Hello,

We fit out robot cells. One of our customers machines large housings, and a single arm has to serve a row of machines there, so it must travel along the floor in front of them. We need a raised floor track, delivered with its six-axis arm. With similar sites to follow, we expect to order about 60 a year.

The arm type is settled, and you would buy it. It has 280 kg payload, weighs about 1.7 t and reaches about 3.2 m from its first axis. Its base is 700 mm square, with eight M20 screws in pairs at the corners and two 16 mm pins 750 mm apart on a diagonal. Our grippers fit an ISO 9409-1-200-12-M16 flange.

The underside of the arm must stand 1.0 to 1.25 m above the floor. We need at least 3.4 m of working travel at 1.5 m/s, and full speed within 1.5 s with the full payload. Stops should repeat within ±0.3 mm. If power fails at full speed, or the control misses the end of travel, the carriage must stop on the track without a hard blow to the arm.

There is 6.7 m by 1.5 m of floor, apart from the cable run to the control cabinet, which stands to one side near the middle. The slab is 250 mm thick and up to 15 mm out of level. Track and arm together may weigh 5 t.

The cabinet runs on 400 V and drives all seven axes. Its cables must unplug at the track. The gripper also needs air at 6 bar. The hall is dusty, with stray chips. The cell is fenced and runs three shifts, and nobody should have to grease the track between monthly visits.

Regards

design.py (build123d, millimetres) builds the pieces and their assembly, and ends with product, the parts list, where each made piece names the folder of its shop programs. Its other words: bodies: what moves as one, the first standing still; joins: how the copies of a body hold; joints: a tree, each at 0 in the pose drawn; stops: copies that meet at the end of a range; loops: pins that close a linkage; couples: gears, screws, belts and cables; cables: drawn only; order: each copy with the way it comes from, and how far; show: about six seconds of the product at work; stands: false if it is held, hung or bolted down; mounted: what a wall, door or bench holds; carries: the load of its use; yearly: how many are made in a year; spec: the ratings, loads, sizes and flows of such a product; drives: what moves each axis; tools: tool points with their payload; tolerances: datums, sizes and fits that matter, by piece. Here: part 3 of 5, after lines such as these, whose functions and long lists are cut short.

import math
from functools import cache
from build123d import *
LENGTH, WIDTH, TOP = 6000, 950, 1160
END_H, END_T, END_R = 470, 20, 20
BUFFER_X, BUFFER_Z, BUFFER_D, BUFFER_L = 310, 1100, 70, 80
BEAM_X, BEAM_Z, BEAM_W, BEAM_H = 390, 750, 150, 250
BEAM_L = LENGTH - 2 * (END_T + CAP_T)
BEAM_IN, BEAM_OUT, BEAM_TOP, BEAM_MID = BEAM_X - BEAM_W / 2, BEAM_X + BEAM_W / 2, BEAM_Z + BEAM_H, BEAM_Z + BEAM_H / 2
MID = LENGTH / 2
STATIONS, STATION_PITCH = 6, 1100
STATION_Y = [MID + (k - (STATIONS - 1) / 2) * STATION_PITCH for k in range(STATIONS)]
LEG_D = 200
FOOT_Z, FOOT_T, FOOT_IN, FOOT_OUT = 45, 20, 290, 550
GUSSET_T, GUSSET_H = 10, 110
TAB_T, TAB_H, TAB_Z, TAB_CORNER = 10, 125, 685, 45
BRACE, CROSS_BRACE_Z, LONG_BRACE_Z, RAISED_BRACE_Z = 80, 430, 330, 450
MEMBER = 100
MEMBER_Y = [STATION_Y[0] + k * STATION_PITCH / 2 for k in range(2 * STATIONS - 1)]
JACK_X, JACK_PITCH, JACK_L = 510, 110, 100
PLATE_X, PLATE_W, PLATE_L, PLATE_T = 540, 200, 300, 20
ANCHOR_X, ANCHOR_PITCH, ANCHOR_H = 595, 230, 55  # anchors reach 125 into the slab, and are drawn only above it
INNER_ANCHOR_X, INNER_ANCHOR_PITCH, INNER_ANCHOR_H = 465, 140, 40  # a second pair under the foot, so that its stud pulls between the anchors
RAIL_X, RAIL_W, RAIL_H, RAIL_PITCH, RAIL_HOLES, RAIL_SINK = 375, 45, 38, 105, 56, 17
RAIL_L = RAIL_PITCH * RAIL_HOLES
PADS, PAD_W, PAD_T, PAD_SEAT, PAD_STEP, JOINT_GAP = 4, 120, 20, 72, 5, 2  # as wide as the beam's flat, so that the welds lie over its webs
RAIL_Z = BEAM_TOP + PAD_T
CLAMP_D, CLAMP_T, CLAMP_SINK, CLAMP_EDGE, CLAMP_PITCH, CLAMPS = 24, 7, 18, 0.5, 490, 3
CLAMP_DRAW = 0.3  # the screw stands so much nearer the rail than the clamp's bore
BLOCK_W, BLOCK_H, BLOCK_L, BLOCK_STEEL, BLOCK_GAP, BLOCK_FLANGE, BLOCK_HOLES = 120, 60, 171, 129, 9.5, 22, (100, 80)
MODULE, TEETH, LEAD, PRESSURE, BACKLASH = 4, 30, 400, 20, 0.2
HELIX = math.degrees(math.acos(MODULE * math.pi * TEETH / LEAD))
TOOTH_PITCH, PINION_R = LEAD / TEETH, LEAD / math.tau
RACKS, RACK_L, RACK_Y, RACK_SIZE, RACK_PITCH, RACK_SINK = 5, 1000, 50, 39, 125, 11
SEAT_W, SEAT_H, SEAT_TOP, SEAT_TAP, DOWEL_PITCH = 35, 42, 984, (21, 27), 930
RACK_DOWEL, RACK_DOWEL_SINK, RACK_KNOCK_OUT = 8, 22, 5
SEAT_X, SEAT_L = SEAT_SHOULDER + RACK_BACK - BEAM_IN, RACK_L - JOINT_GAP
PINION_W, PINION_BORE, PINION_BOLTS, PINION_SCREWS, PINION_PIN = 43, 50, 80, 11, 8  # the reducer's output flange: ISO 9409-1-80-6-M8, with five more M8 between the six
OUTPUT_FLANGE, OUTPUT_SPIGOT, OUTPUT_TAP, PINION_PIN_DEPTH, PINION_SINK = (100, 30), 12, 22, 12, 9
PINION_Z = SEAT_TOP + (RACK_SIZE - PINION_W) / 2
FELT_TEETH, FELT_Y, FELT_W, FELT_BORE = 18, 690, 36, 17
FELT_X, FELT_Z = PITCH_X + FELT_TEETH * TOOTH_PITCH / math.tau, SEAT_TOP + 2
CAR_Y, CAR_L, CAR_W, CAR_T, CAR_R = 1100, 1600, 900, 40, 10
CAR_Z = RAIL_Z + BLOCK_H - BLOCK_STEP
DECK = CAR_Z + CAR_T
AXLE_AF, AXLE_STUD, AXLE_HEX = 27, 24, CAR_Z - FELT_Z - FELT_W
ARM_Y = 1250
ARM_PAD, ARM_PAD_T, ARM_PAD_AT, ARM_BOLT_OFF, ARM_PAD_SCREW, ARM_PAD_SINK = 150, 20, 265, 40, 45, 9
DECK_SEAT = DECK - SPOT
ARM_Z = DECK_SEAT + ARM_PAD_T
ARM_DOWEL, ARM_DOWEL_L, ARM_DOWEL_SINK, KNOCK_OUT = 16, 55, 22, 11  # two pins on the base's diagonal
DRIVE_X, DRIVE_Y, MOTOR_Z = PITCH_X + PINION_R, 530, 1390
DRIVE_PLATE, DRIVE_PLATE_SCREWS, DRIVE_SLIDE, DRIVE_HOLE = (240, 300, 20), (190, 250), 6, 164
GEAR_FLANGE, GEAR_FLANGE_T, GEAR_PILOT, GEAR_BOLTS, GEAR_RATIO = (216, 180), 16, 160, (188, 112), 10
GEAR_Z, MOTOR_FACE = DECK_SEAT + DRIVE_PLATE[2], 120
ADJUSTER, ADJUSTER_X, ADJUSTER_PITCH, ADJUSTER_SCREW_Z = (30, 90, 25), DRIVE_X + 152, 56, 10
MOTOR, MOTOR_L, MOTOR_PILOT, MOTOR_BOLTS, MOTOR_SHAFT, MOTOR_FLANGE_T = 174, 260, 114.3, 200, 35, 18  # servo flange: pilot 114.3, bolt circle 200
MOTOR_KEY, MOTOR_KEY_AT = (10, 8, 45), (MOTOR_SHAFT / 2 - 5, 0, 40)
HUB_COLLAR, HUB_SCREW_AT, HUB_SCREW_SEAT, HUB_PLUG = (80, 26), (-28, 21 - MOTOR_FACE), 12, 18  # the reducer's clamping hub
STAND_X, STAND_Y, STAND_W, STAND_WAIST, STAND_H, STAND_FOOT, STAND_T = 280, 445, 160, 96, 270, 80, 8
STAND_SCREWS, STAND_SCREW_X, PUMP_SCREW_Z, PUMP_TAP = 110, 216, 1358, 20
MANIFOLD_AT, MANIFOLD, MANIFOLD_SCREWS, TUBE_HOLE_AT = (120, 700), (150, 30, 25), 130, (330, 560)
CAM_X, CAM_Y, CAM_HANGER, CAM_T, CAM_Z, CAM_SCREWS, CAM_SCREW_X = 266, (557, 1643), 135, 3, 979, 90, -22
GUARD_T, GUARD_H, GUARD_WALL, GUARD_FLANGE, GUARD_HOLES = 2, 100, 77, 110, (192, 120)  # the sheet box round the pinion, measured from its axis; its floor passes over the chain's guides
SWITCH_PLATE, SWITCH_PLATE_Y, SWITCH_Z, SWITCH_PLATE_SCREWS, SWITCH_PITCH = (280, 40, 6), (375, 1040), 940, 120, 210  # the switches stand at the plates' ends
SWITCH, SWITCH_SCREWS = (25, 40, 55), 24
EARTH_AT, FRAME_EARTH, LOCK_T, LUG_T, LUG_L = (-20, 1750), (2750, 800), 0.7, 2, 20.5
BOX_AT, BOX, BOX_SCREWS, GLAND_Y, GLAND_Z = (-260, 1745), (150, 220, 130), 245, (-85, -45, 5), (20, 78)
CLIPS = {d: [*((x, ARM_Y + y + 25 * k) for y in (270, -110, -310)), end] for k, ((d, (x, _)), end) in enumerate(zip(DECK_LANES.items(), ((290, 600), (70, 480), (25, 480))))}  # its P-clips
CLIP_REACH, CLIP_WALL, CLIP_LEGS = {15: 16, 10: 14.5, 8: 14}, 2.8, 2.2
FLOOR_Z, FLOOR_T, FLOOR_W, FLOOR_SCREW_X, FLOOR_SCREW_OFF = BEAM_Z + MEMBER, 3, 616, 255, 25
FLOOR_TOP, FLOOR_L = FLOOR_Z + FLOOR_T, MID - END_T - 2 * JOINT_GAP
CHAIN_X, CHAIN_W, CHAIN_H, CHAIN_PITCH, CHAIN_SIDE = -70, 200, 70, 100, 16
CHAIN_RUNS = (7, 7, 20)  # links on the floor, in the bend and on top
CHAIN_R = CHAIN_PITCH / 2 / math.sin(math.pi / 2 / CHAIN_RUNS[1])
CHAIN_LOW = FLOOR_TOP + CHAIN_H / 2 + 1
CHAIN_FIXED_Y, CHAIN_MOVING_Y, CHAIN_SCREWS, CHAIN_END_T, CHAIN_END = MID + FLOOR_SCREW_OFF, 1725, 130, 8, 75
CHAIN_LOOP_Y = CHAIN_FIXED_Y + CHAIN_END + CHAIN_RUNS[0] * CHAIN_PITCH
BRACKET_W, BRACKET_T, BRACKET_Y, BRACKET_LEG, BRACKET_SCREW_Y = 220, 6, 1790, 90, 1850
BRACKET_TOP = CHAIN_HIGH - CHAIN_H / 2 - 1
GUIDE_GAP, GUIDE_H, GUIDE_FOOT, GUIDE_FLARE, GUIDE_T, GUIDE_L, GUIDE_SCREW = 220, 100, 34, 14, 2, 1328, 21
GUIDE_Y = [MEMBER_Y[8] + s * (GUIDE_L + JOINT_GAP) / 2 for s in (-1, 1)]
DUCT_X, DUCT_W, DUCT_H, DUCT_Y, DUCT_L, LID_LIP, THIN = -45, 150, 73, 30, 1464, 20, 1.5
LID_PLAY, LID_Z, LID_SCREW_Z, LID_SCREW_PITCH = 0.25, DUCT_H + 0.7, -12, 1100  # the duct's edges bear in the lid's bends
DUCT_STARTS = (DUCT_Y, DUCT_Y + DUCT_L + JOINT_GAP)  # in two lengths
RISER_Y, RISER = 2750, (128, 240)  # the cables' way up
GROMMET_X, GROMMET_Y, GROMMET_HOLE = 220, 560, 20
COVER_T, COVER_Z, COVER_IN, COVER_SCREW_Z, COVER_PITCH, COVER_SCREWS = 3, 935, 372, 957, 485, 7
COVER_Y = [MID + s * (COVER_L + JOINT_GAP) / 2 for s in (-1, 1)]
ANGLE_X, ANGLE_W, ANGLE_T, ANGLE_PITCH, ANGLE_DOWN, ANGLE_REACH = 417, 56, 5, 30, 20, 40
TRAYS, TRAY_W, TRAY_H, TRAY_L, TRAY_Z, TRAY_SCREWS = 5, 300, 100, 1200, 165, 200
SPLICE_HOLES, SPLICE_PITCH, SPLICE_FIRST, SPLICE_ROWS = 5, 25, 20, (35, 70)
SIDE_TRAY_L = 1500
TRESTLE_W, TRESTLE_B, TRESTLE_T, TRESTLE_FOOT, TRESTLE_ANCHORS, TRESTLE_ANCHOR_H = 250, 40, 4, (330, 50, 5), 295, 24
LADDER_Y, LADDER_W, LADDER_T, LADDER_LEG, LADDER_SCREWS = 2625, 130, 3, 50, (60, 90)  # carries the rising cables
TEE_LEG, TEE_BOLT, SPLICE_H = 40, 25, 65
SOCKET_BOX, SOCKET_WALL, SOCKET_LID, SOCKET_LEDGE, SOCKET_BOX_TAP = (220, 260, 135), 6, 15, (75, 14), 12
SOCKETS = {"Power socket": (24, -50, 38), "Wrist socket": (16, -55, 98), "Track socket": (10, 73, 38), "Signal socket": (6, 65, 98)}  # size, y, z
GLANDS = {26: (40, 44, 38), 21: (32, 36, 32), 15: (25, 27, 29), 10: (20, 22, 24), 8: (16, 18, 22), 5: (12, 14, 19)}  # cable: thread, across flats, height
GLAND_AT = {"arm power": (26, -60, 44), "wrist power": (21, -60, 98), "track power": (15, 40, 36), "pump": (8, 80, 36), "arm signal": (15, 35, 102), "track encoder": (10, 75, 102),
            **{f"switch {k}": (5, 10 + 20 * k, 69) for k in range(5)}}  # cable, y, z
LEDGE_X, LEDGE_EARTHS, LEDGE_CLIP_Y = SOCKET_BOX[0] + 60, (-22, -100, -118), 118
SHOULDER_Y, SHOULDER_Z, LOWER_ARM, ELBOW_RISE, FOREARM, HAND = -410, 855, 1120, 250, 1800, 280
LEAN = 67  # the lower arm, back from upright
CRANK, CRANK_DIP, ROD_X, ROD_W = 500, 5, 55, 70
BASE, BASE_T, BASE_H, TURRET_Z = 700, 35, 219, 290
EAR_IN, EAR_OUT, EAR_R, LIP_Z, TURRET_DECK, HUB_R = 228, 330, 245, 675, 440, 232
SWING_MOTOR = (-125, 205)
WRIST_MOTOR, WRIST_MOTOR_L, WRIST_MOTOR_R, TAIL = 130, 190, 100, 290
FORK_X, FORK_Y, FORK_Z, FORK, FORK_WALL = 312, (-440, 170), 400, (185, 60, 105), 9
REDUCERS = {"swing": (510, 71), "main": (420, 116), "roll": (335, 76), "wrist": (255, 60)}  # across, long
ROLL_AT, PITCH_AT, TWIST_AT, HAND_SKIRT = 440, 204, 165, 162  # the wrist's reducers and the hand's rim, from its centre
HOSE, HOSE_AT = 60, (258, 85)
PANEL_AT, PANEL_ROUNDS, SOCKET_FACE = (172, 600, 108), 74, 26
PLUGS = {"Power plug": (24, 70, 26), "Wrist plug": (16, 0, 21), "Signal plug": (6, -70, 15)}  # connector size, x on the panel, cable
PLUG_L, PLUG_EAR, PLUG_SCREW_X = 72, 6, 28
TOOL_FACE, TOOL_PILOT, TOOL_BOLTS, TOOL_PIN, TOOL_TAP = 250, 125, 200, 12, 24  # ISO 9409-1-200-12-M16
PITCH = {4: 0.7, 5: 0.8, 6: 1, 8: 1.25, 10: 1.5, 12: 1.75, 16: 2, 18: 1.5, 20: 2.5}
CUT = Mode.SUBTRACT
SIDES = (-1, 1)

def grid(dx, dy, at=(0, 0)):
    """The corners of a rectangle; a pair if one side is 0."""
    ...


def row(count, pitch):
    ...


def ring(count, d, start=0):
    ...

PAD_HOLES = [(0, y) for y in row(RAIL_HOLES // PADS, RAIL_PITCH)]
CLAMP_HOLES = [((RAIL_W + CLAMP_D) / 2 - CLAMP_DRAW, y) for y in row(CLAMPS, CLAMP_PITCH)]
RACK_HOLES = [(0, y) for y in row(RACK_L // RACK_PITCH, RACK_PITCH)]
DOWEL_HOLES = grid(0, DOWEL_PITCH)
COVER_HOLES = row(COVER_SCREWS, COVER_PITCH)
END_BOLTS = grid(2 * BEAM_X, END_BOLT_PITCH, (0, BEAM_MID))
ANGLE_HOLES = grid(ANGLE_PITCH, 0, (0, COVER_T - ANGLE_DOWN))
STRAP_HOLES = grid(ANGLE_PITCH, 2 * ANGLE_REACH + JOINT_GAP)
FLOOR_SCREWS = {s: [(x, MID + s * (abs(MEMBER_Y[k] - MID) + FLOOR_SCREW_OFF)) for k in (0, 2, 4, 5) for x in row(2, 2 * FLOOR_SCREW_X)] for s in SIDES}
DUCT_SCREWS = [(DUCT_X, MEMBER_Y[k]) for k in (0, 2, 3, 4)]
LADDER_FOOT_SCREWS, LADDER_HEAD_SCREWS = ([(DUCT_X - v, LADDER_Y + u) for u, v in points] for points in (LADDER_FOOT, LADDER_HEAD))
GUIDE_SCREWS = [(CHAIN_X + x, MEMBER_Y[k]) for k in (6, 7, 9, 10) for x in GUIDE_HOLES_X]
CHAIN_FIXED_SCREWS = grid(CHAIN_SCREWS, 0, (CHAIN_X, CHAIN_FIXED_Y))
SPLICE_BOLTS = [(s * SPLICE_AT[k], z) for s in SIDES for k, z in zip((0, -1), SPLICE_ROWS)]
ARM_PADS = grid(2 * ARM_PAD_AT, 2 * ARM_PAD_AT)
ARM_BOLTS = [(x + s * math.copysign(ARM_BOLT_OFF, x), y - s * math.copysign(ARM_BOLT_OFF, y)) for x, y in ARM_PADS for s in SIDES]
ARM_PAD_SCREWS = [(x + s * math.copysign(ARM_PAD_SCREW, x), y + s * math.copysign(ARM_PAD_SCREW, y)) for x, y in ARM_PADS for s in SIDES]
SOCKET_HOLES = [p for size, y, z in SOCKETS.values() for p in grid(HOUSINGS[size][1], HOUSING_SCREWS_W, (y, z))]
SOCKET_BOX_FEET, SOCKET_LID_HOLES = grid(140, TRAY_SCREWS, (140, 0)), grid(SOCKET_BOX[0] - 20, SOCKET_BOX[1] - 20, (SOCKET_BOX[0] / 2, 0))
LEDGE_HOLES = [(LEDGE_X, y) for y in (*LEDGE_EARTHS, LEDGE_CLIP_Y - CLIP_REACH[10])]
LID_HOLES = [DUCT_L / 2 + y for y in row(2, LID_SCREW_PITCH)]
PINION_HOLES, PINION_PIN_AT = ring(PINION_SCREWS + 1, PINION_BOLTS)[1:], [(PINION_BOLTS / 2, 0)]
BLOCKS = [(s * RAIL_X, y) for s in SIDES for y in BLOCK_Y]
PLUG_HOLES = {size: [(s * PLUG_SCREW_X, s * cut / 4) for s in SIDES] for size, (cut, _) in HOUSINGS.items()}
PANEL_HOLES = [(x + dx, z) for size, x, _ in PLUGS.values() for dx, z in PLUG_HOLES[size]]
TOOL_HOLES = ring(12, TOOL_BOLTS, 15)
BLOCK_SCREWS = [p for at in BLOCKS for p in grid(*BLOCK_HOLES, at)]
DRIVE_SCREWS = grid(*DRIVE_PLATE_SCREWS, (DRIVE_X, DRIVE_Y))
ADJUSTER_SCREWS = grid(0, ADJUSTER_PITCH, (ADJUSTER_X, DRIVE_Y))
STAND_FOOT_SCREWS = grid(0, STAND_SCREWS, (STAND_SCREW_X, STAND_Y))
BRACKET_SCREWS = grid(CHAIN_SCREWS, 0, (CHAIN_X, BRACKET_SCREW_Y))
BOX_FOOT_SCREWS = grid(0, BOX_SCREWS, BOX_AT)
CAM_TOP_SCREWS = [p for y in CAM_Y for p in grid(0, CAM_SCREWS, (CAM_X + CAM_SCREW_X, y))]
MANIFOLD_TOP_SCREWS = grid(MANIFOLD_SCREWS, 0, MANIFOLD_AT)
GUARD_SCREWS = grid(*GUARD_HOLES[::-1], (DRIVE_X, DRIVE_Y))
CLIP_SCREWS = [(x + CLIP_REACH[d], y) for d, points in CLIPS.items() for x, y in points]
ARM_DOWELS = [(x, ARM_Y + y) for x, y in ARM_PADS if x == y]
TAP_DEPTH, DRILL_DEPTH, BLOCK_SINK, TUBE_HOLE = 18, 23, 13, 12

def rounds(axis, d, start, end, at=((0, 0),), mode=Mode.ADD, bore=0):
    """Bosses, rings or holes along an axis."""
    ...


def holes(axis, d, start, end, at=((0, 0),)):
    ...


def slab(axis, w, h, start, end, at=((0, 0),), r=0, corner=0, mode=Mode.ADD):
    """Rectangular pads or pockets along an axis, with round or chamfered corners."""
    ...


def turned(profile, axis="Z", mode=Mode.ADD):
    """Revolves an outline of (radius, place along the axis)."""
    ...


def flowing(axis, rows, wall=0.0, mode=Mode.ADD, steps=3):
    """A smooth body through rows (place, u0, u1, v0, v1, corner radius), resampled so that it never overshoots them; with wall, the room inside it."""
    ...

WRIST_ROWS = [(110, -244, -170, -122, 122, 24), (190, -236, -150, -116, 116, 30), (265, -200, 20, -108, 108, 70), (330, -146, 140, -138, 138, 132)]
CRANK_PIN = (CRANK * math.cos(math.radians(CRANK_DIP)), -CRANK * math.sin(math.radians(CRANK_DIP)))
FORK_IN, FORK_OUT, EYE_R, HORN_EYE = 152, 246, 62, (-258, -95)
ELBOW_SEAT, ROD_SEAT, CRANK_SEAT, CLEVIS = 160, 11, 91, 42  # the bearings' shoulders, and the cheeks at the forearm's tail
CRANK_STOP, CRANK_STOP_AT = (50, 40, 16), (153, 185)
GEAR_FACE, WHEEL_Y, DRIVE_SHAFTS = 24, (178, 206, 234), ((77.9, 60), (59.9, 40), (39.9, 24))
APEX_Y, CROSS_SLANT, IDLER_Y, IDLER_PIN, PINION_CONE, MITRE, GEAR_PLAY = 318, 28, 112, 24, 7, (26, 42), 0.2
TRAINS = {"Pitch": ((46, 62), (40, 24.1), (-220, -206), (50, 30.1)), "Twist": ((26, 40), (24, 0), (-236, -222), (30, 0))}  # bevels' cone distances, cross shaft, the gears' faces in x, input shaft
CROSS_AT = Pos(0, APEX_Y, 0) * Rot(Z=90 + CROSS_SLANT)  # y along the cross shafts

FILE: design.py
def make_wrist_housing():
    """From the wrist's centre; its one arm passes on -x, and holds the gear trains of axes 5 and 6."""
    flange, outer, idler = ROLL_AT - REDUCERS["roll"][1], TRAINS["Twist"][2][0] - 1, [(IDLER_Y, 0)]
    with BuildPart() as tunnel:
        turned([(0, 0), (20.05, 0), (20.05, 242), (26, 242), (26, 281), (0, 281)], "Y")
    with BuildPart() as cap:
        turned([(0, 230), (31, 230), (31, 286, 5), (0, 286)], "Y")
    with BuildPart() as wrist:
        flowing("Y", WRIST_ROWS)
        rounds("Y", 304, 322, flange)
        rounds("Y", 140, 243, 322)
        rounds("X", 262, -246, -198)
        slab("X", 130, 236, -243, -198, [(65, 0)])
        rounds("X", 160, -243, -198, idler)
        add(CROSS_AT * cap.part)
        holes("X", REDUCERS["wrist"][0] + 3, -198, -150)
        holes("X", REDUCERS["wrist"][0], -PITCH_AT, -190)
        holes("Y", 130, 250, flange)
        rounds("Y", 220, 334, flange - 12, mode=CUT, bore=100)
        holes("X", 170, -246, -PITCH_AT)
        holes("X", 146, outer, -PITCH_AT, idler)
        add(CROSS_AT * tunnel.part, mode=CUT)
        rounds("X", IDLER_PIN, outer, -PITCH_AT - 1, idler)
    return wrist.part


def make_wrist_cover():
    with BuildPart() as cover:
        turned([(85, 0), (112, 0), (112, 14), (104, 24, 8), (0, 26), (0, 18), (85, 16)])
    return cover.part


def make_hand_housing():
    """From the wrist's centre, flange down."""
    with BuildPart() as hand:
        inner = -HAND_SKIRT
        turned([(0, inner), (136, inner), (136, inner + 44, 12), (114, inner + 46), (112, inner + 94, 10), (68, inner + 94), (64, 60), (0, 60)], "X")
        slab("Z", 280, 264, -TWIST_AT, -112, r=70)
        slab("Z", 90, 150, -125, 84, [(88, 0)], r=26)
        rounds("Z", 140, -120, 0)
        slab("X", 200, 60, inner + 20, inner + 60, [(0, -110)], r=12)
        rounds("X", 96, 100, 140)
        rounds("Y", 44, -76, 0, [(10, -30)])  # grease plug
        slab("X", 134, 190, 130, 137, [(0, -20)], r=26)  # side cover
        holes("X", REDUCERS["wrist"][0] + 3, inner, REDUCERS["wrist"][1] - PITCH_AT)
        holes("X", 100, inner, 110)
        holes("Z", 112, -TWIST_AT, 0)
        holes("Z", 196, 14 - TWIST_AT, -136)
    return hand.part


def make_tool_flange():
    """z = 0 is the tool's face, after ISO 9409-1-200-12-M16: pilot and pin hole H7, the pin on +x."""
    top, face, pilot = HAND - TWIST_AT - REDUCERS["wrist"][1], TOOL_FACE / 2, TOOL_PILOT / 2
    with BuildPart() as flange:
        turned([(pilot, 1), (pilot + 1, 0), (face, 0), (face, 16), (145, 18), (145, 40, 4), (122, 42), (122, top), (88, top), (88, 18), (0, 18), (0, 12), (pilot, 12)])
        holes("Z", 16, 0, TOOL_TAP, TOOL_HOLES)
        holes("Z", TOOL_PIN, 0, TOOL_PIN, [(TOOL_BOLTS / 2, 0)])
    return flange.part


def make_hose_clamp():
    """The arm that holds the hose's end beside the flange; from the tool's face."""
    with BuildPart() as clamp:
        rounds("Z", 304, 19, 37, bore=290)
        rounds("X", 28, 146, 440, [(0, 28)])
        slab("Y", 86, 124, -25, 45, [(HOSE_AT[0], 66)], r=20)
        holes("Y", HOSE, -25, 45, [HOSE_AT])
    return clamp.part


# ---------------------------------------------------------------- where each copy stands

X, Y, Z = Vector(1, 0, 0), Vector(0, 1, 0), Vector(0, 0, 1)


def at(origin, up=Z, right=None):
    """A place whose z points along up, and whose x along right."""
    return Location(Plane(origin=origin, x_dir=right or (Y if abs(up.X) > 0.5 else X), z_dir=up))


def level(points, z, up=Z):
    return [at((x, y, z), up) for x, y in points]


def facing(side, x, y, z):
    """x outward on that side of the track."""
    return at((side * x, y, z), Z, X * side)


def end_face(side, x, out, z):
    """On the outer face of the near (-1) or far end plate."""
    return at((x, MID + side * (MID + out), z), Y * side)


def in_mesh(teeth, x, y, z):
    """Turns a wheel so that a tooth stands in a gap of the rack."""
    gap = RACK_Y + TOOTH_PITCH / 2 + (z - SEAT_TOP - RACK_SIZE / 2) * math.tan(math.radians(HELIX))
    return Pos(x, y, z) * Rot(Z=((y - gap) % TOOTH_PITCH) / TOOTH_PITCH * 360 / teeth)


def each(places, points, z=0, up=Z):
    return [place * p for place in places for p in level(points, z, up)]


def chain_pins(loop_y):
    """(y, z, the link's heading) at each pin of the cable chain, when the centre of its bend is at loop_y."""
    def path(s):
        a = min(max(s / CHAIN_R, 0), math.pi)
        return loop_y + min(s, 0) - max(s - math.pi * CHAIN_R, 0) + CHAIN_R * math.sin(a), CHAIN_LOW + CHAIN_R * (1 - math.cos(a))

    s, pins = CHAIN_FIXED_Y + CHAIN_END - loop_y, []
    for _ in range(sum(CHAIN_RUNS) + 1):
        (y, z), step = path(s), CHAIN_PITCH
        for _ in range(8):
            step += CHAIN_PITCH - math.dist((y, z), path(s + step))
        s += step
        pins.append((y, z, math.degrees(math.atan2(abs(path(s)[1] - z), path(s)[0] - y))))
    return pins


CHAIN_PINS = chain_pins(CHAIN_LOOP_Y)
LINK_AT = [Pos(CHAIN_X, y, z) * Rot(X=a) for y, z, a in CHAIN_PINS[:-1]]
LEGS = [facing(s, BEAM_X, y, 0) for s in SIDES for y in STATION_Y]
JACKS, STUD = grid(0, JACK_PITCH, (JACK_X - BEAM_X, 0)), [(JACK_X - BEAM_X, 0)]
ANCHORS, INNER_ANCHORS = grid(0, ANCHOR_PITCH, (ANCHOR_X - BEAM_X, 0)), grid(0, INNER_ANCHOR_PITCH, (INNER_ANCHOR_X - BEAM_X, 0))
FOOT_TOP = FOOT_Z + FOOT_T
PAD_AT = [facing(s, RAIL_X, MID + y, BEAM_TOP) for s in SIDES for y in row(PADS, RAIL_L / PADS)]
RACK_AT = [Pos(SEAT_X, RACK_Y + (k + 0.5) * RACK_L, SEAT_TOP) for k in range(RACKS)]
COVER_AT = [facing(s, BEAM_OUT, y, COVER_Z) for s in SIDES for y in COVER_Y]
ANGLE_AT = [at((s * ANGLE_X, MID + e * (MID - END_T), TOP - COVER_T), Z, Y * -e) for e in SIDES for s in SIDES]
STRAP_AT = level(grid(2 * ANGLE_X, 0, (0, MID)), TOP - COVER_T - ANGLE_T)
BUFFERS = [(e, s * BUFFER_X) for e in SIDES for s in SIDES]
TRAY_AT = [Pos(0, MID + y, TRAY_Z) for y in row(TRAYS, TRAY_L)]
SIDE_TRAY_AT = at((-(TRAY_W + SIDE_TRAY_L) / 2, RISER_Y, TRAY_Z), Z, Y)
TRESTLE_AT = [tray * Pos(0, 0, -TRAY_Z) for tray in (*TRAY_AT, SIDE_TRAY_AT)]
SPLICE_PLACES = [at((s * TRAY_W / 2, MID + y, TRAY_Z), X * s, Y * s) for s in SIDES for y in row(TRAYS - 1, TRAY_L)]
TEE_AT = [at((-TRAY_W / 2, RISER_Y + s * TRAY_W / 2, TRAY_Z + sum(SPLICE_ROWS) / 2), Y * s, -X) for s in SIDES]
TEE_BOLTS = [angle * place for angle in TEE_AT for y in row(2, SPLICE_ROWS[1] - SPLICE_ROWS[0]) for place in (Pos(SPLICE_FIRST, y, 0), at((0, y, TEE_BOLT), X))]
SOCKET_BOX_AT = SIDE_TRAY_AT * at((0, SIDE_TRAY_L / 2, THIN), Z, -Y)
LEDGE_AT = SOCKET_BOX_AT * Pos(LEDGE_X, 0, SOCKET_LEDGE[1])
LID_AT = [Pos(DUCT_X, y, FLOOR_TOP + LID_Z) for y in DUCT_STARTS]
SWITCH_PLATE_AT = [at((BEAM_IN, MID + s * (MID - y), SWITCH_Z), -X) for s in SIDES for y in SWITCH_PLATE_Y]
OVERTRAVEL_Y, SLOW_Y = (y + SWITCH_PITCH / 2 for y in SWITCH_PLATE_Y)
SWITCH_Y = [OVERTRAVEL_Y, SLOW_Y - SWITCH_PITCH, SLOW_Y, LENGTH - SLOW_Y, LENGTH - OVERTRAVEL_Y]  # the second is the home switch
SWITCH_X = BEAM_IN - SWITCH_PLATE[2]
GEAR_AT = Pos(DRIVE_X, DRIVE_Y, GEAR_Z)
MOTOR_AT = at((DRIVE_X, DRIVE_Y - MOTOR_FACE, MOTOR_Z), Y, X)
PINION_AT = in_mesh(TEETH, DRIVE_X, DRIVE_Y, PINION_Z)
EARTHS = [at((*EARTH_AT, DECK), Z, -Y), at((-BEAM_IN, *FRAME_EARTH), X, -Z), *(LEDGE_AT * at((0, y, 0), Z, way) for y, way in zip(LEDGE_EARTHS, (X, X, -X)))]
PUMP_AT = Pos(STAND_X, STAND_Y, PUMP_SCREW_Z)

BASE_AT = Pos(0, ARM_Y, ARM_Z)
SHOULDER_AT = BASE_AT * Pos(0, SHOULDER_Y, SHOULDER_Z)
LOWER_ARM_AT = SHOULDER_AT * Rot(X=-LEAN)
ELBOW_AT = Pos((LOWER_ARM_AT * Pos(0, 0, LOWER_ARM)).position)
WRIST_AT = ELBOW_AT * Pos(0, -FOREARM, ELBOW_RISE)
TOOL_AT = WRIST_AT * Pos(0, 0, -HAND)
CRANK_PIN_AT, TAIL_PIN_AT = SHOULDER_AT * Pos(ROD_X, *CRANK_PIN), ELBOW_AT * Pos(ROD_X, *CRANK_PIN)
ARM_MOTOR_AT = [BASE_AT * at((*SWING_MOTOR, TURRET_DECK + 20), -Z, -X), *(SHOULDER_AT * at((s * (EAR_OUT + 22), 0, 0), X * -s, -Z) for s in SIDES)]
WRIST_MOTOR_AT = [ELBOW_AT * at((x, TAIL, ELBOW_RISE + z), -Y, way) for (x, z), way in zip(ring(3, 2 * WRIST_MOTOR_R, 90), (Z, -X, X))]
JOINT_AT = {"swing": [BASE_AT * Pos(0, 0, BASE_H)], "main": [SHOULDER_AT * at((s * 298, 0, 0), X * -s) for s in SIDES], "roll": [WRIST_AT * at((0, ROLL_AT, 0), -Y)],
            "wrist": [WRIST_AT * at((-PITCH_AT, 0, 0), X), WRIST_AT * at((0, 0, -TWIST_AT), -Z)]}
EAR_AT = [SHOULDER_AT * at((s * (EAR_OUT + 2), 0, 0), X * s) for s in SIDES]
PLUG_AT = {name: BASE_AT * Pos(*PANEL_AT) * Pos(x, SOCKET_FACE, 0) for name, (_, x, _) in PLUGS.items()}
FORK_AT = [BASE_AT * facing(s, FORK_X, y, FORK_Z) for s in SIDES for y in FORK_Y]
SIDEWAYS = [at((0, 0, 0), X * s) for s in SIDES]

PLACES = {
    "Floor plate": [leg * Pos(PLATE_X - BEAM_X, 0, 0) for leg in LEGS],
    "Floor anchor": each(LEGS, ANCHORS, ANCHOR_H),
    "Inner anchor": each(LEGS, INNER_ANCHORS, INNER_ANCHOR_H),
    "Anchor washer": each(LEGS, ANCHORS + INNER_ANCHORS, PLATE_T),
    "Anchor nut": each(LEGS, ANCHORS + INNER_ANCHORS, PLATE_T + 3),
    "Foot": [leg * Pos(0, 0, FOOT_Z) for leg in LEGS],
    "Leg": [leg * Pos(0, 0, FOOT_TOP) for leg in LEGS],
    "Gusset": [leg * at((0, y, FOOT_Z), -Y, X) for leg in LEGS for y in row(2, LEG_D + GUSSET_T)],
    "Leg tab": [leg * at((BEAM_W / 2, 0, TAB_Z), X, Y) for leg in LEGS],
    "Cross brace": [Pos(0, y, CROSS_BRACE_Z) for y in STATION_Y],
    "Long brace": [at((s * BEAM_X, y + STATION_PITCH / 2, RAISED_BRACE_Z if y < RISER_Y < y + STATION_PITCH else LONG_BRACE_Z), Z, Y) for s in SIDES for y in STATION_Y[:-1]],
    "Rack beam": [facing(-1, BEAM_X, MID, BEAM_MID)],
    "Switch beam": [facing(1, BEAM_X, MID, BEAM_MID)],
    "Beam cap": [at((s * BEAM_X, MID + e * BEAM_L / 2, BEAM_MID), Y * e) for e in SIDES for s in SIDES],
    "Cross member": [Pos(0, y, BEAM_Z + MEMBER / 2) for y in MEMBER_Y],
    "Rail pad": PAD_AT,
    "Rack seat": RACK_AT,
    "Levelling screw": each(LEGS, JACKS, PLATE_T + JACK_L),
    "Levelling nut": each(LEGS, JACKS, FOOT_TOP),
    "Foot stud": each(LEGS, STUD, 121),
    "Foot washer": each(LEGS, STUD, FOOT_TOP),
    "Foot nut": each(LEGS, STUD, FOOT_TOP + 3),
    "Rail": [Pos(s * RAIL_X, MID, RAIL_Z) for s in SIDES],
    "Rail screw": each(PAD_AT, PAD_HOLES, PAD_T + RAIL_H - RAIL_SINK),
    "Rail cap": each(PAD_AT, PAD_HOLES, PAD_T + RAIL_H),
    "Rail clamp": each(PAD_AT, [(x + CLAMP_DRAW, y) for x, y in CLAMP_HOLES], PAD_T),
    "Clamp screw": each(PAD_AT, CLAMP_HOLES, PAD_T + CLAMP_T + CLAMP_DRAW - 0.04),
    "Rack": RACK_AT,
    "Rack screw": each(RACK_AT, RACK_HOLES, RACK_SIZE - RACK_SINK),
    "Rack dowel": each(RACK_AT, DOWEL_HOLES, -RACK_DOWEL_SINK),
    "End plate": [at((0, MID + e * (MID - END_T), 0), Y * e, X * -e) for e in SIDES],
    "End washer": [end_face(e, x, 0, z) for e in SIDES for x, z in END_BOLTS],
    "End screw": [end_face(e, x, 3, z) for e in SIDES for x, z in END_BOLTS],
    "Buffer": [at((x, MID + e * (MID - END_T), BUFFER_Z), Y * -e) for e, x in BUFFERS],
    "Buffer washer": [end_face(e, x, 0, BUFFER_Z) for e, x in BUFFERS],
    "Buffer nut": [end_face(e, x, 2.5, BUFFER_Z) for e, x in BUFFERS],
    "Cover angle": ANGLE_AT,
    "Angle screw": [angle * at((ANGLE_T, y, z), X) for angle in ANGLE_AT for y, z in ANGLE_HOLES],
    "Guide cover": COVER_AT,
    "Cover screw": [cover * at((COVER_T, y, COVER_SCREW_Z - COVER_Z), X) for cover in COVER_AT for y in COVER_HOLES],
    "Cover top screw": each(ANGLE_AT, grid(0, ANGLE_PITCH, (ANGLE_REACH, 0)), COVER_T),
    "Cover strap": STRAP_AT,
    "Strap screw": each(STRAP_AT, STRAP_HOLES, ANGLE_T + COVER_T),
    "Duct floor": [Pos(0, 0, FLOOR_Z)],
    "Chain floor": [Pos(0, 0, FLOOR_Z)],
    "Floor screw": level(FLOOR_SCREWS[-1] + FLOOR_SCREWS[1], FLOOR_TOP),
    "Floor grommet": [Pos(GROMMET_X, LENGTH - GROMMET_Y, FLOOR_TOP)],
    "Duct grommet": [at((DUCT_X + DUCT_W / 2, GROMMET_Y, FLOOR_TOP + DUCT_H / 2), X)],
    "Chain guide": [at((CHAIN_X + s * GUIDE_GAP / 2, y, FLOOR_TOP), Z, X * s) for s in SIDES for y in GUIDE_Y],
    "Guide screw": level(GUIDE_SCREWS, FLOOR_TOP + GUIDE_T),
    "Duct": [Pos(DUCT_X, 0, FLOOR_TOP)],
    "Riser duct": [Pos(DUCT_X, 0, FLOOR_TOP)],
    "Duct screw": level(DUCT_SCREWS, FLOOR_TOP + THIN),
    "Duct lid": LID_AT,
    "Lid screw": [lid * at((s * (DUCT_W / 2 + LID_PLAY + THIN), y, LID_SCREW_Z), X * s) for lid in LID_AT for s in SIDES for y in LID_HOLES],
    "Trestle foot": TRESTLE_AT,
    "Trestle": TRESTLE_AT,
    "Trestle anchor": each(TRESTLE_AT, grid(TRESTLE_ANCHORS, 0), TRESTLE_ANCHOR_H),
    "Trestle washer": each(TRESTLE_AT, grid(TRESTLE_ANCHORS, 0), TRESTLE_FOOT[2]),
    "Trestle nut": each(TRESTLE_AT, grid(TRESTLE_ANCHORS, 0), TRESTLE_FOOT[2] + 1.6),
    "Tray": TRAY_AT[:2] + TRAY_AT[3:],
    "Tee tray": TRAY_AT[2:3],
    "Side tray": [SIDE_TRAY_AT],
    "Tray screw": each(TRESTLE_AT, grid(TRAY_SCREWS, 0), TRAY_Z + THIN),
    "Tray nut": each(TRESTLE_AT, grid(TRAY_SCREWS, 0), TRAY_Z - TRESTLE_T, -Z),
    "Splice plate": SPLICE_PLACES,
    "Tee angle": TEE_AT,
    "Splice screw": each(SPLICE_PLACES, SPLICE_BOLTS, -THIN, -Z) + each(TEE_BOLTS, [(0, 0)], -THIN, -Z),
    "Splice nut": each(SPLICE_PLACES, SPLICE_BOLTS, THIN) + each(TEE_BOLTS, [(0, 0)], THIN),
    "Cable ladder": [at((DUCT_X, LADDER_Y, TRAY_Z + THIN), Z, Y)],
    "Ladder screw": level(LADDER_FOOT_SCREWS, TRAY_Z + THIN + LADDER_T),
    "Ladder nut": level(LADDER_FOOT_SCREWS, TRAY_Z, -Z),
    "Ladder head screw": level(LADDER_HEAD_SCREWS, FLOOR_TOP + THIN),
    "Ladder head nut": level(LADDER_HEAD_SCREWS, FLOOR_Z - LADDER_T, -Z),
    "Socket box": [SOCKET_BOX_AT],
    "Socket box screw": each([SOCKET_BOX_AT], SOCKET_BOX_FEET, -THIN, -Z),
    "Socket lid": [SOCKET_BOX_AT * Pos(0, 0, SOCKET_BOX[2])],
    "Socket lid screw": each([SOCKET_BOX_AT], SOCKET_LID_HOLES, SOCKET_BOX[2] + SOCKET_LID),
    "Hose clip": [LEDGE_AT * at((0, LEDGE_CLIP_Y, 0), Z, -Y)],
    "Hose clip screw": [LEDGE_AT * Pos(0, LEDGE_CLIP_Y - CLIP_REACH[10], CLIP_LEGS)],
    "Power socket": [SOCKET_BOX_AT * Pos(0, *SOCKETS["Power socket"][1:])],
    "Wrist socket": [SOCKET_BOX_AT * Pos(0, *SOCKETS["Wrist socket"][1:])],
    "Track socket": [SOCKET_BOX_AT * Pos(0, *SOCKETS["Track socket"][1:])],
    "Signal socket": [SOCKET_BOX_AT * Pos(0, *SOCKETS["Signal socket"][1:])],
    "Socket screw": [SOCKET_BOX_AT * at((-5, y, z), -X) for y, z in SOCKET_HOLES],
    **{f"Gland {size}": [SOCKET_BOX_AT * at((SOCKET_BOX[0], y, z), X) for d, y, z in GLAND_AT.values() if d == size] for size in GLANDS},
    "Switch plate": SWITCH_PLATE_AT,
    "Switch plate screw": each(SWITCH_PLATE_AT, grid(SWITCH_PLATE_SCREWS, 0), SWITCH_PLATE[2]),
    "Switch": [Pos(SWITCH_X, y, SWITCH_Z) for y in SWITCH_Y],
    "Switch screw": [at((SWITCH_X - SWITCH[0], y + dy, SWITCH_Z), -X) for y in SWITCH_Y for dy in row(2, SWITCH_SCREWS)],
    "Chain inner link": LINK_AT[::2],
    "Chain outer link": LINK_AT[1::2],
    "Chain fixed end": [Pos(CHAIN_X, CHAIN_PINS[0][0] - CHAIN_PITCH, CHAIN_LOW)],
    "Chain moving end": [Pos(CHAIN_X, *CHAIN_PINS[-1][:2]) * Rot(X=180)],
    "Chain floor screw": level(CHAIN_FIXED_SCREWS, FLOOR_TOP + CHAIN_END_T),
    "Guide block": [at((x, y, RAIL_Z), Z, -X if y < ARM_Y else X) for x, y in BLOCKS],
    "Carriage": [Pos(0, 0, CAR_Z)],
    "Block screw": level(BLOCK_SCREWS, DECK - BLOCK_SINK),
    "Arm pad": [at((x, ARM_Y + y, DECK_SEAT), Z, X if x * y > 0 else Y) for x, y in ARM_PADS],
    "Arm pad screw": level(((x, ARM_Y + y) for x, y in ARM_PAD_SCREWS), ARM_Z - ARM_PAD_SINK),
    "Arm dowel": level(ARM_DOWELS, DECK - ARM_DOWEL_SINK),
    "Reducer plate": [Pos(DRIVE_X, DRIVE_Y, DECK_SEAT)],
    "Reducer plate washer": level(DRIVE_SCREWS, GEAR_Z),
    "Reducer plate screw": level(DRIVE_SCREWS, GEAR_Z + 2.5),
    "Adjuster": [Pos(ADJUSTER_X, DRIVE_Y, DECK)],
    "Adjuster screw": level(ADJUSTER_SCREWS, DECK + ADJUSTER[2]),
    "Mesh screw": [at((DRIVE_X + DRIVE_PLATE[0] / 2 + 60, DRIVE_Y, DECK + ADJUSTER_SCREW_Z), X)],
    "Mesh nut": [at((ADJUSTER_X + ADJUSTER[0] / 2, DRIVE_Y, DECK + ADJUSTER_SCREW_Z), X)],
    "Reducer case": [GEAR_AT],
    "Reducer output": [PINION_AT * Pos(0, 0, GEAR_Z - PINION_Z)],
    "Reducer input": [Pos(DRIVE_X, DRIVE_Y, MOTOR_Z)],
    "Hub screw": [Pos(DRIVE_X, DRIVE_Y, MOTOR_Z) * Pos(*HUB_SCREW_AT, HUB_SCREW_SEAT)],
    "Reducer plug": [Pos(DRIVE_X, DRIVE_Y, MOTOR_Z) * Pos(*HUB_SCREW_AT, MOTOR / 2)],
    "Reducer screw": each([GEAR_AT], grid(*GEAR_BOLTS), GEAR_FLANGE_T),
    "Pinion": [PINION_AT],

    "Pinion dowel": each([PINION_AT], PINION_PIN_AT, PINION_W - PINION_PIN_DEPTH),
    "Pinion screw": each([PINION_AT], PINION_HOLES, PINION_SINK, -Z),
    "Track motor": [MOTOR_AT],
    "Track motor cap": [MOTOR_AT * Pos(0, 0, -MOTOR_L)],
    "Track motor rotor": [MOTOR_AT],
    "Motor key": [MOTOR_AT * Pos(*MOTOR_KEY_AT)],
    "Motor screw": each([MOTOR_AT], ring(4, MOTOR_BOLTS, 45), -MOTOR_FLANGE_T, -Z),
    "Felt axle": [at((FELT_X, FELT_Y, CAR_Z), Z, -Y)],
    "Grease fitting": [at((FELT_X + AXLE_AF / 2, FELT_Y, CAR_Z - AXLE_HEX / 2), X)],
    "Felt pinion": [in_mesh(FELT_TEETH, FELT_X, FELT_Y, FELT_Z - 0.3)],
    "Felt washer": [at((FELT_X, FELT_Y, FELT_Z - 0.5), -Z)],
    "Felt screw": [at((FELT_X, FELT_Y, FELT_Z - 2), -Z)],
    "Pump stand": [Pos(STAND_X, STAND_Y, DECK)],
    "Stand screw": level(STAND_FOOT_SCREWS, DECK + STAND_T),
    "Pump tank": [PUMP_AT],
    "Pump body": [PUMP_AT],
    "Pump screw": [PUMP_AT * at((-STAND_T, y, 0), -X) for y in row(2, STAND_SCREWS)],
    "Manifold": [Pos(*MANIFOLD_AT, CAR_Z)],
    "Manifold screw": level(MANIFOLD_TOP_SCREWS, CAR_Z - MANIFOLD[2], -Z),
    "Switch cam": [Pos(CAM_X, CAR_Y, CAR_Z)],
    "Cam screw": level(CAM_TOP_SCREWS, CAR_Z - CAM_T, -Z),
    "Pinion guard": [at((DRIVE_X, DRIVE_Y, CAR_Z), Z, Y)],
    "Guard screw": level(GUARD_SCREWS, CAR_Z - GUARD_T, -Z),
    "Earth washer": EARTHS,
    "Earth lug": [earth * Pos(0, 0, LOCK_T) for earth in EARTHS],
    "Earth screw": [earth * Pos(0, 0, LOCK_T + LUG_T) for earth in EARTHS],
    "Junction box": [Pos(*BOX_AT, DECK)],
    "Box screw": level(BOX_FOOT_SCREWS, DECK + 4),
    **{f"Cable clip {d}": level(points, DECK) for d, points in CLIPS.items()},
    "Clip screw": level(CLIP_SCREWS, DECK + CLIP_LEGS),
    "Chain bracket": [at((CHAIN_X, BRACKET_Y, DECK), Z, -Y)],
    "Bracket screw": level(BRACKET_SCREWS, DECK + BRACKET_T),
    "Chain top screw": level(grid(CHAIN_SCREWS, 0, (CHAIN_X, CHAIN_MOVING_Y)), BRACKET_TOP + CHAIN_END_T),
    "Arm washer": each([BASE_AT], ARM_BOLTS, BASE_T),
    "Arm screw": each([BASE_AT], ARM_BOLTS, BASE_T + 3),
    "Arm base": [BASE_AT],
    "Arm panel": [BASE_AT * Pos(*PANEL_AT)],
    "Power plug": [PLUG_AT["Power plug"]],
    "Wrist plug": [PLUG_AT["Wrist plug"]],
    "Signal plug": [PLUG_AT["Signal plug"]],
    "Plug screw": [PLUG_AT[name] * at((x, PLUG_EAR, z), Y) for name, (size, _, _) in PLUGS.items() for x, z in PLUG_HOLES[size]],
    "Turret": [BASE_AT],
    "Fork pocket": FORK_AT,
    "Harness horn": [SHOULDER_AT * Pos(-EAR_OUT - 2, 0, 0)],
    "Ear bolt": each(EAR_AT[:1], [p for k, p in enumerate(ring(16, 2 * EAR_R - 60, 11.25)) if not 10 <= k <= 13]) + each(EAR_AT[1:], ring(16, 2 * EAR_R - 60, 11.25)),
    "Motor bolt": each(ARM_MOTOR_AT, ring(4, MOTOR_BOLTS, 45), -MOTOR_FLANGE_T, -Z) + each(EAR_AT, ring(16, 262, 11.25), 20),
    "Pocket bolt": [fork * at((FORK_WALL, y, z), X) for fork in FORK_AT for y, z in grid(30, 50)],
    "Crank stop": [BASE_AT * Pos(*CRANK_STOP_AT, TURRET_DECK)],
    "Arm motor": ARM_MOTOR_AT,
    "Arm motor cap": [motor * Pos(0, 0, -MOTOR_L) for motor in ARM_MOTOR_AT],
    "Arm motor rotor": ARM_MOTOR_AT,
    "Lower arm": [LOWER_ARM_AT],
    "Elbow cap": [ELBOW_AT * side * Pos(0, 0, FORK_OUT) for side in SIDEWAYS],
    "Elbow axle": [ELBOW_AT],
    "Elbow bearing": [ELBOW_AT * side * Pos(0, 0, ELBOW_SEAT) for side in SIDEWAYS],
    "Crank bearing": [SHOULDER_AT * at((CRANK_SEAT, 0, 0), X)],
    "Rod bearing": [eye * side * Pos(0, 0, ROD_SEAT) for eye in (CRANK_PIN_AT, TAIL_PIN_AT) for side in SIDEWAYS],
    "Crank pin": [CRANK_PIN_AT],
    "Tail pin": [TAIL_PIN_AT],
    "Crank": [SHOULDER_AT],
    "Link rod": [CRANK_PIN_AT * Rot(X=-LEAN)],
    "Forearm": [ELBOW_AT],
    "Wrist motor": WRIST_MOTOR_AT,
    "Wrist motor cap": [motor * Pos(0, 0, -WRIST_MOTOR_L) for motor in WRIST_MOTOR_AT],
    "Wrist motor rotor": WRIST_MOTOR_AT,
    "Swing pinion": [BASE_AT * Pos(*SWING_MOTOR, 335)],
    "Cable sleeve": [BASE_AT],
    "Harness clamp": [BASE_AT * Pos(0, 0, TURRET_DECK)],
    "Centre gear": [BASE_AT],
    "Wrist pinion": [motor * Pos(0, 0, TAIL - y - GEAR_FACE) for motor, y in zip(WRIST_MOTOR_AT, WHEEL_Y)],
    **{f"{name} shaft": [ELBOW_AT * Pos(0, 0, ELBOW_RISE)] for name in ("Roll", "Pitch", "Twist")},
    "Dress pack": [ELBOW_AT],
    "Hose guide": [WRIST_AT * Pos(0, ROLL_AT, 0)],
    "Guide bolt": [WRIST_AT * at((x, ROLL_AT, z), -Y) for x, z in (*grid(150, 0, (0, 190)), *grid(90, 0, (0, 262)))],
    "Roll bolt": [WRIST_AT * at((x, 322, z), -Y) for x, z in ring(32, 288, 5.625) if x > 60 and min(x, abs(z)) > 40],
    "Wrist bolt": [WRIST_AT * at((-246, y, z), -X) for y, z in ring(24, 243, 7.5)],
    "Hand bolt": [WRIST_AT * at((94 - HAND_SKIRT, y, z), X) for y, z in ring(20, 180, 9) if z > -20] + [WRIST_AT * at((137, y, z), X) for y in row(2, 110) for z in (-90, -20, 50)],
    "Wrist housing": [WRIST_AT],
    "Wrist cover": [WRIST_AT * at((-246, 0, 0), -X)],
    "Pitch cross shaft": [WRIST_AT * CROSS_AT],
    "Twist cross shaft": [WRIST_AT * CROSS_AT],
    "Pitch idler": [WRIST_AT * Pos(0, IDLER_Y, 0)],
    "Twist idler": [WRIST_AT * Pos(0, IDLER_Y, 0)],
    "Pitch input gear": [WRIST_AT],
    "Twist input gear": [WRIST_AT],
    "Sun shaft": [WRIST_AT],
    "Hand housing": [WRIST_AT],
    "Tool flange": [TOOL_AT],
    "Hose clamp": [TOOL_AT * Rot(Z=30)],
    **{f"{size.capitalize()} reducer {part}": places for size, places in JOINT_AT.items() for part in ("case", "output")},
    **{f"{size.capitalize()} reducer bearing": [p * Pos(0, 0, z * REDUCERS[size][1]) for p in places for z in (0.1, 0.6)] for size, places in JOINT_AT.items()},
}


def placed(name, piece):
    return [place * piece for place in PLACES[name]]


def every(*names):
    """The names of all copies of these pieces."""
    return [f"{name}-{k + 1}" for name in names for k in range(len(PLACES[name]))]


# ---------------------------------------------------------------- product

S235, S355, C45, DC01, DX51D = "mild steel S235", "structural steel S355", "steel C45", "steel DC01", "galvanised steel DX51D"
GREY, PALE, YELLOW, ARM_GREY, MOTOR_BLACK, RED, BLACK, ZINC = "#b4b8c0 paint", "#d4d7dc paint", "#dcbc14 paint", "#34363a paint", "#1c1e22 paint", "#c8203c plastic", "blackened steel", "zinc steel"
GUIDE = "profile rail 45, 5880 long, with three long flanged carriages, 94 kN each"
RACK_SET = "helical rack set, module 4, quality 6, hardened and ground: racks 39 x 39 x 1000, flange pinion of 30 teeth, felt pinion of 18"
REDUCER = "right-angle planetary reducer, size 180, 10:1, 900 N m, 3 arcmin, with clamping hub and ISO 9409-1 output flange"
SERVO = "AC servo motor 400 V 5 kW, 30 N m at standstill, 100 N m peak, 4000 rpm, with 24 V brake of 35 N m, absolute encoder and thermal protector"
CHAIN, CHAIN_BLACK = "cable chain 168 x 56, pitch 100, bend radius 200, with end brackets and cable clamps", "#26282c plastic"
PUMP = "electric grease pump 24 V 30 W, 1.5 l, with timer and level switch"
SOCKET_BOX_UNIT = "die-cast terminal box 220 x 260 x 150, IP66, with earth bar, machined for its sockets and glands"
ARM = "six-axis robot arm, 280 kg payload, with its servo motors, brakes, encoders, cycloidal reducers and dress pack"


def made(material, finish):
    return {"material": material, "finish": finish}


def standard(name, finish=ZINC):
    return {"bought": name, "finish": finish}


def unit(name, material, finish, kg, **more):
    return {"bought": name, "material": material, "finish": finish, "grams": round(kg * 1000, 1), **more}


def of_arm(finish, kg, material="cast iron", **more):
    return unit(ARM, material, finish, kg, **more)


def grommet(sheet):
    return unit(f"rubber grommet for a 20 mm hole, 20 x 15, {sheet} mm panel", "rubber", "black rubber", 0.002, flexible=True)


def thread(d, start, end, male=False, pitch=None):
    return {"male": male, "d": d, "pitch": pitch or PITCH[d], "from": start, "to": end}


def copies(name, *numbers):
    return [f"{name}-{k}" for k in numbers]


PIECES = {
    "Floor plate": made(S235, GREY),
    "Floor anchor": unit("chemical anchor rod M16", "steel", ZINC, 0.09, threads=[thread(16, (0, 0, 0), (0, 0, -ANCHOR_H), male=True)]),
    "Inner anchor": unit("chemical anchor rod M16, set low", "steel", ZINC, 0.06, threads=[thread(16, (0, 0, 0), (0, 0, -INNER_ANCHOR_H), male=True)]),
    "Anchor washer": standard("ISO7089 M16"),
    "Anchor nut": standard("ISO4032 M16"),
    "Foot": made(S355, GREY),
    "Leg": made(S355, GREY),
    "Gusset": made(S355, GREY),
    "Leg tab": made(S355, GREY),
    "Cross brace": made(S355, GREY),
    "Long brace": made(S355, GREY),
    "Rack beam": made(S355, GREY),
    "Switch beam": made(S355, GREY),
    "Beam cap": made(S355, GREY),
    "Cross member": made(S355, GREY),
    "Rail pad": made(S355, GREY),
    "Rack seat": made(S355, GREY),
    "Levelling screw": standard("ISO4017 M20x100", BLACK),
    "Levelling nut": standard("ISO4032 M20", BLACK),
    "Foot stud": standard("ROD M16x120", BLACK),
    "Foot washer": standard("ISO7089 M16", BLACK),
    "Foot nut": standard("ISO4032 M16", BLACK),
    "Rail": unit(GUIDE, "bearing steel", "ground steel", 61),
    "Rail screw": standard("ISO4762 M12x40", BLACK),
    "Rail cap": unit("hole cap for profile rail 45, 20 x 4", "acetal (POM)", "#2c6c48 plastic", 0.0018),
    "Rail clamp": made(C45, BLACK),
    "Clamp screw": standard("ISO10642 M8x20", BLACK),
    "Rack": unit(RACK_SET, "hardened steel", BLACK, 10.3),
    "Rack screw": standard("ISO4762 M10x45", BLACK),
    "Rack dowel": standard("ISO2338 8x50"),
    "End plate": made(S355, GREY),
    "End washer": standard("ISO7089 M20", BLACK),
    "End screw": standard("ISO4762 M20x45", BLACK),
    "Buffer": unit("polyurethane buffer 70 x 80 with M12 stud, 250 J", "polyurethane rubber", RED, 0.4, threads=[thread(12, (0, 0, 0), (0, 0, -38), male=True)]),
    "Buffer washer": standard("ISO7089 M12"),
    "Buffer nut": standard("ISO4032 M12"),
    "Cover angle": made(S235, ZINC),
    "Angle screw": standard("ISO4762 M5x20", BLACK),
    "Guide cover": made(S235, GREY),
    "Cover screw": standard("ISO7380 M6x10"),
    "Cover top screw": standard("ISO7380 M5x8"),
    "Cover strap": made(S235, ZINC),
    "Strap screw": standard("ISO7380 M5x8"),
    "Duct floor": made(S235, PALE),
    "Chain floor": made(S235, PALE),
    "Floor screw": standard("ISO7380 M6x10"),
    "Floor grommet": grommet(FLOOR_T),
    "Duct grommet": grommet(THIN),
    "Chain guide": made(DC01, GREY),
    "Guide screw": standard("ISO7380 M6x12"),
    "Duct": made(DX51D, ZINC),
    "Riser duct": made(DX51D, ZINC),
    "Duct screw": standard("ISO7380 M6x12"),
    "Duct lid": made(DX51D, ZINC),
    "Lid screw": standard("TAPPING 4.2x9.5"),
    "Trestle foot": made(S235, ZINC),
    "Trestle": made(S235, ZINC),
    "Trestle anchor": unit("wedge anchor M8", "steel", ZINC, 0.01, threads=[thread(8, (0, 0, 0), (0, 0, -TRESTLE_ANCHOR_H), male=True)]),
    "Trestle washer": standard("ISO7089 M8"),
    "Trestle nut": standard("ISO4032 M8"),
    "Tray": made(DX51D, ZINC),
    "Tee tray": made(DX51D, ZINC),
    "Side tray": made(DX51D, ZINC),
    "Tray screw": standard("ISO7380 M6x12"),
    "Tray nut": standard("ISO4032 M6"),
    "Splice plate": made(DX51D, ZINC),
    "Splice screw": standard("ISO7380 M6x12"),
    "Splice nut": standard("ISO4032 M6"),
    "Tee angle": made(DX51D, ZINC),
    "Cable ladder": made(DX51D, ZINC),
    "Ladder screw": standard("ISO7380 M6x12"),
    "Ladder nut": standard("ISO4032 M6"),
    "Ladder head screw": standard("ISO7380 M6x16"),
    "Ladder head nut": standard("ISO4032 M6"),
    "Socket box": unit(SOCKET_BOX_UNIT, "aluminium", PALE, 3.6, threads=[
        *(thread(6, (x, y, start), (x, y, end)) for points, start, end in ((SOCKET_BOX_FEET, 0, SOCKET_BOX_TAP), (SOCKET_LID_HOLES, SOCKET_BOX[2], SOCKET_BOX[2] - 18), (LEDGE_HOLES, SOCKET_LEDGE[1], 0)) for x, y in points),
        *(thread(4, (0, y, z), (SOCKET_WALL, y, z)) for y, z in SOCKET_HOLES),
        *(thread(GLANDS[d][0], (SOCKET_BOX[0], y, z), (SOCKET_BOX[0] - SOCKET_WALL, y, z), pitch=1.5) for d, y, z in GLAND_AT.values())]),
    "Socket box screw": standard("ISO7380 M6x12"),
    "Socket lid": unit("die-cast lid 220 x 260 with gasket, IP66", "aluminium", PALE, 0.75),
    "Socket lid screw": standard("ISO4762 M6x30"),
    "Hose clip": unit("rubber-lined cable clip DIN 3016, 10 x 15, for M6", "steel", ZINC, 0.011),
    "Hose clip screw": standard("ISO4762 M6x12", BLACK),
    "Power socket": unit("heavy-duty connector 24B, keyed panel housing, male insert, 18 poles of 40 A and earth, 690 V, for 10 mm2", "aluminium", "grey paint", 0.55),
    "Wrist socket": unit("heavy-duty connector 16B, keyed panel housing, male insert, 9 poles of 40 A, 12 of 10 A and earth, 690 V", "aluminium", "grey paint", 0.4),
    "Track socket": unit("heavy-duty connector 10B, keyed panel housing, male insert, 6 poles of 40 A, 12 of 10 A and earth, 690 V", "aluminium", "grey paint", 0.3),
    "Signal socket": unit("heavy-duty connector 6B, keyed shielded panel housing, male insert, 50 poles of 4 A, 50 V", "aluminium", "grey paint", 0.2),
    "Socket screw": standard("ISO4762 M4x12", BLACK),
    **{f"Gland {size}": unit(f"brass cable gland M{d} x 1.5, IP68", "brass", "nickel", d * d / 9000, threads=[thread(d, (0, 0, 0), (0, 0, -SOCKET_WALL), male=True, pitch=1.5)]) for size, (d, _, _) in GLANDS.items()},
    "Switch plate": made(S235, ZINC),
    "Switch plate screw": standard("ISO4762 M6x12", BLACK),
    "Switch": unit("inductive limit switch 24 V, 8 mm range, with M12 plug", "PBT", "#d8b440 plastic", 0.11),
    "Switch screw": standard("ISO4762 M5x30", BLACK),
    "Chain inner link": unit(CHAIN, "PA6-GF30", CHAIN_BLACK, 0.4),
    "Chain outer link": unit(CHAIN, "PA6-GF30", CHAIN_BLACK, 0.35),
    "Chain fixed end": unit(CHAIN, "PA6-GF30", CHAIN_BLACK, 0.4),
    "Chain moving end": unit(CHAIN, "PA6-GF30", CHAIN_BLACK, 0.4),
    "Chain floor screw": standard("ISO4762 M6x20", BLACK),
    "Guide block": unit(GUIDE, "bearing steel", "ground steel", 3.7, threads=[thread(12, (x, y, BLOCK_H), (x, y, BLOCK_H - BLOCK_FLANGE)) for x, y in grid(*BLOCK_HOLES)]),
    "Carriage": made(S355, YELLOW),
    "Block screw": standard("ISO4762 M12x40", BLACK),
    "Arm pad": made(S355, BLACK),
    "Arm pad screw": standard("ISO4762 M8x20", BLACK),
    "Arm dowel": standard(f"ISO2338 {ARM_DOWEL}x{ARM_DOWEL_L}"),
    "Reducer plate": made(S355, BLACK),
    "Reducer plate washer": standard("ISO7089 M12", BLACK),
    "Reducer plate screw": standard("ISO4762 M12x40", BLACK),
    "Adjuster": made(C45, BLACK),
    "Adjuster screw": standard("ISO4762 M10x45", BLACK),
    "Mesh screw": standard("ISO4017 M10x60", BLACK),
    "Mesh nut": standard("ISO4032 M10", BLACK),
    "Reducer case": unit(REDUCER, "steel", "aluminium", 33, threads=[thread(12, (x, -MOTOR_FACE, MOTOR_Z - GEAR_Z + z), (x, 28 - MOTOR_FACE, MOTOR_Z - GEAR_Z + z)) for x, z in ring(4, MOTOR_BOLTS, 45)]
                         + [thread(HUB_PLUG, *((*HUB_SCREW_AT, MOTOR_Z - GEAR_Z + MOTOR / 2 - z) for z in (0, 16)))]),
    "Reducer output": unit(REDUCER, "steel", "ground steel", 12, threads=[thread(8, *((x, y, PINION_Z + PINION_W - GEAR_Z + z) for z in (0, OUTPUT_TAP))) for x, y in PINION_HOLES]),
    "Reducer input": unit(REDUCER, "steel", "ground steel", 2, threads=[thread(8, (*HUB_SCREW_AT, -1), (*HUB_SCREW_AT, -24))]),
    "Hub screw": standard("ISO4762 M8x30", BLACK),
    "Reducer plug": unit("screw plug DIN908 M18x1.5, steel, hexagon socket 8", "steel", ZINC, 0.032, threads=[thread(HUB_PLUG, (0, 0, 0), (0, 0, -12), male=True)]),
    "Reducer screw": standard("ISO4762 M12x35", BLACK),
    "Pinion": unit(RACK_SET, "case-hardened steel 16MnCr5", "ground steel", 3.4),
    "Pinion dowel": standard("ISO2338 8x24"),
    "Pinion screw": standard("ISO4762 M8x50", BLACK),
    "Track motor": unit(SERVO, "steel", MOTOR_BLACK, 28),
    "Track motor cap": unit(SERVO, "PBT", RED, 0.7),
    "Track motor rotor": unit(SERVO, "steel", "steel", 9),
    "Motor key": unit("parallel key 10 x 8 x 45, DIN 6885", "steel C45", "steel", 0.026),
    "Motor screw": standard("ISO4762 M12x40", BLACK),
    "Felt axle": made(C45, BLACK),
    "Grease fitting": unit("push-in grease fitting M6, 6 mm tube, straight", "brass", "nickel", 0.011, threads=[thread(6, (0, 0, 0), (0, 0, -5), male=True)]),
    "Felt pinion": unit(RACK_SET, "felt", "#8a8272 felt", 0.06),
    "Felt washer": unit("large or penny washer M6, 25 x 1.5, zinc steel", "steel", ZINC, 0.0054),
    "Felt screw": standard("ISO4762 M6x12", BLACK),
    "Pump stand": made(S235, YELLOW),
    "Stand screw": standard("ISO4762 M8x20", BLACK),
    "Pump tank": unit(PUMP, "PC", "#e8a010 plastic", 2.4, threads=[thread(8, (0, y, 0), (PUMP_TAP, y, 0)) for y in row(2, STAND_SCREWS)]),
    "Pump body": unit(PUMP, "ABS", MOTOR_BLACK, 2.6),
    "Pump screw": standard("ISO4762 M8x25", BLACK),
    "Manifold": unit("progressive grease distributor, 7 outlets", "steel", "zinc steel", 0.9),
    "Manifold screw": standard("ISO4762 M6x35", BLACK),
    "Earth washer": unit("serrated lock washer M6, DIN 6798 A", "steel", ZINC, 0.0003),
    "Earth lug": unit("bare ring terminal 10 mm2, M6", "copper", "tin", 0.0036),
    "Earth screw": standard("ISO4762 M6x12", BLACK),
    "Switch cam": made(S235, GREY),
    "Cam screw": standard("ISO4762 M6x12", BLACK),
    "Pinion guard": made(DC01, GREY),
    "Guard screw": standard("ISO4762 M6x12", BLACK),
    "Junction box": unit("junction box 220 x 150 x 130, IP65, with terminals, partition and glands", "aluminium", MOTOR_BLACK, 2.4),
    "Box screw": standard("ISO4762 M6x16", BLACK),
    "Cable clip 15": unit("rubber-lined cable clip DIN 3016, 15 x 15, for M6", "steel", ZINC, 0.013),
    "Cable clip 10": unit("rubber-lined cable clip DIN 3016, 10 x 15, for M6", "steel", ZINC, 0.011),
    "Cable clip 8": unit("rubber-lined cable clip DIN 3016, 8 x 15, for M6", "steel", ZINC, 0.01),
    "Clip screw": standard("ISO4762 M6x12", BLACK),
    "Chain bracket": made(S235, YELLOW),
    "Bracket screw": standard("ISO4762 M8x20", BLACK),
    "Chain top screw": standard("ISO4762 M6x16", BLACK),
    "Arm washer": standard("ISO7089 M20", BLACK),
    "Arm screw": standard("ISO4762 M20x80", BLACK),
    "Arm base": of_arm(ARM_GREY, 140),
    "Arm panel": of_arm(ARM_GREY, 2, threads=[thread(6, (x, SOCKET_FACE, z), (x, 6, z)) for x, z in PANEL_HOLES]),
    "Power plug": unit("heavy-duty connector 24B, keyed screw-locked hood with gland, female insert, 18 poles of 40 A and earth, 690 V", "aluminium", "grey paint", 0.75),
    "Wrist plug": unit("heavy-duty connector 16B, keyed screw-locked hood with gland, female insert, 9 poles of 40 A, 12 of 10 A and earth, 690 V", "aluminium", "grey paint", 0.55),
    "Signal plug": unit("heavy-duty connector 6B, keyed shielded screw-locked hood with gland, female insert, 50 poles of 4 A, 50 V", "aluminium", "grey paint", 0.3),
    "Plug screw": standard("ISO4762 M6x20"),
    "Turret": of_arm(YELLOW, 310),
    "Fork pocket": of_arm(MOTOR_BLACK, 2),
    "Harness horn": of_arm(YELLOW, 7.8, "aluminium"),
    "Ear bolt": of_arm(BLACK, 0.045, "steel"),
    "Motor bolt": of_arm(BLACK, 0.02, "steel"),
    "Pocket bolt": of_arm(BLACK, 0.012, "steel"),
    "Crank stop": of_arm("black rubber", 0.04, "polyurethane rubber"),
    "Arm motor": of_arm(MOTOR_BLACK, 28, "steel"),
    "Arm motor cap": of_arm(RED, 0.7, "PBT"),
    "Arm motor rotor": of_arm("steel", 9, "steel"),
    "Lower arm": of_arm(YELLOW, 165),
    "Elbow cap": of_arm(MOTOR_BLACK, 0.75, "aluminium"),
    "Elbow axle": of_arm("ground steel", 10, "steel"),
    "Elbow bearing": of_arm("ground steel", 1.3, "bearing steel"),
    "Crank bearing": of_arm("ground steel", 1.8, "bearing steel"),
    "Rod bearing": of_arm("ground steel", 0.6, "bearing steel"),
    "Crank pin": of_arm("ground steel", 4, "steel"),
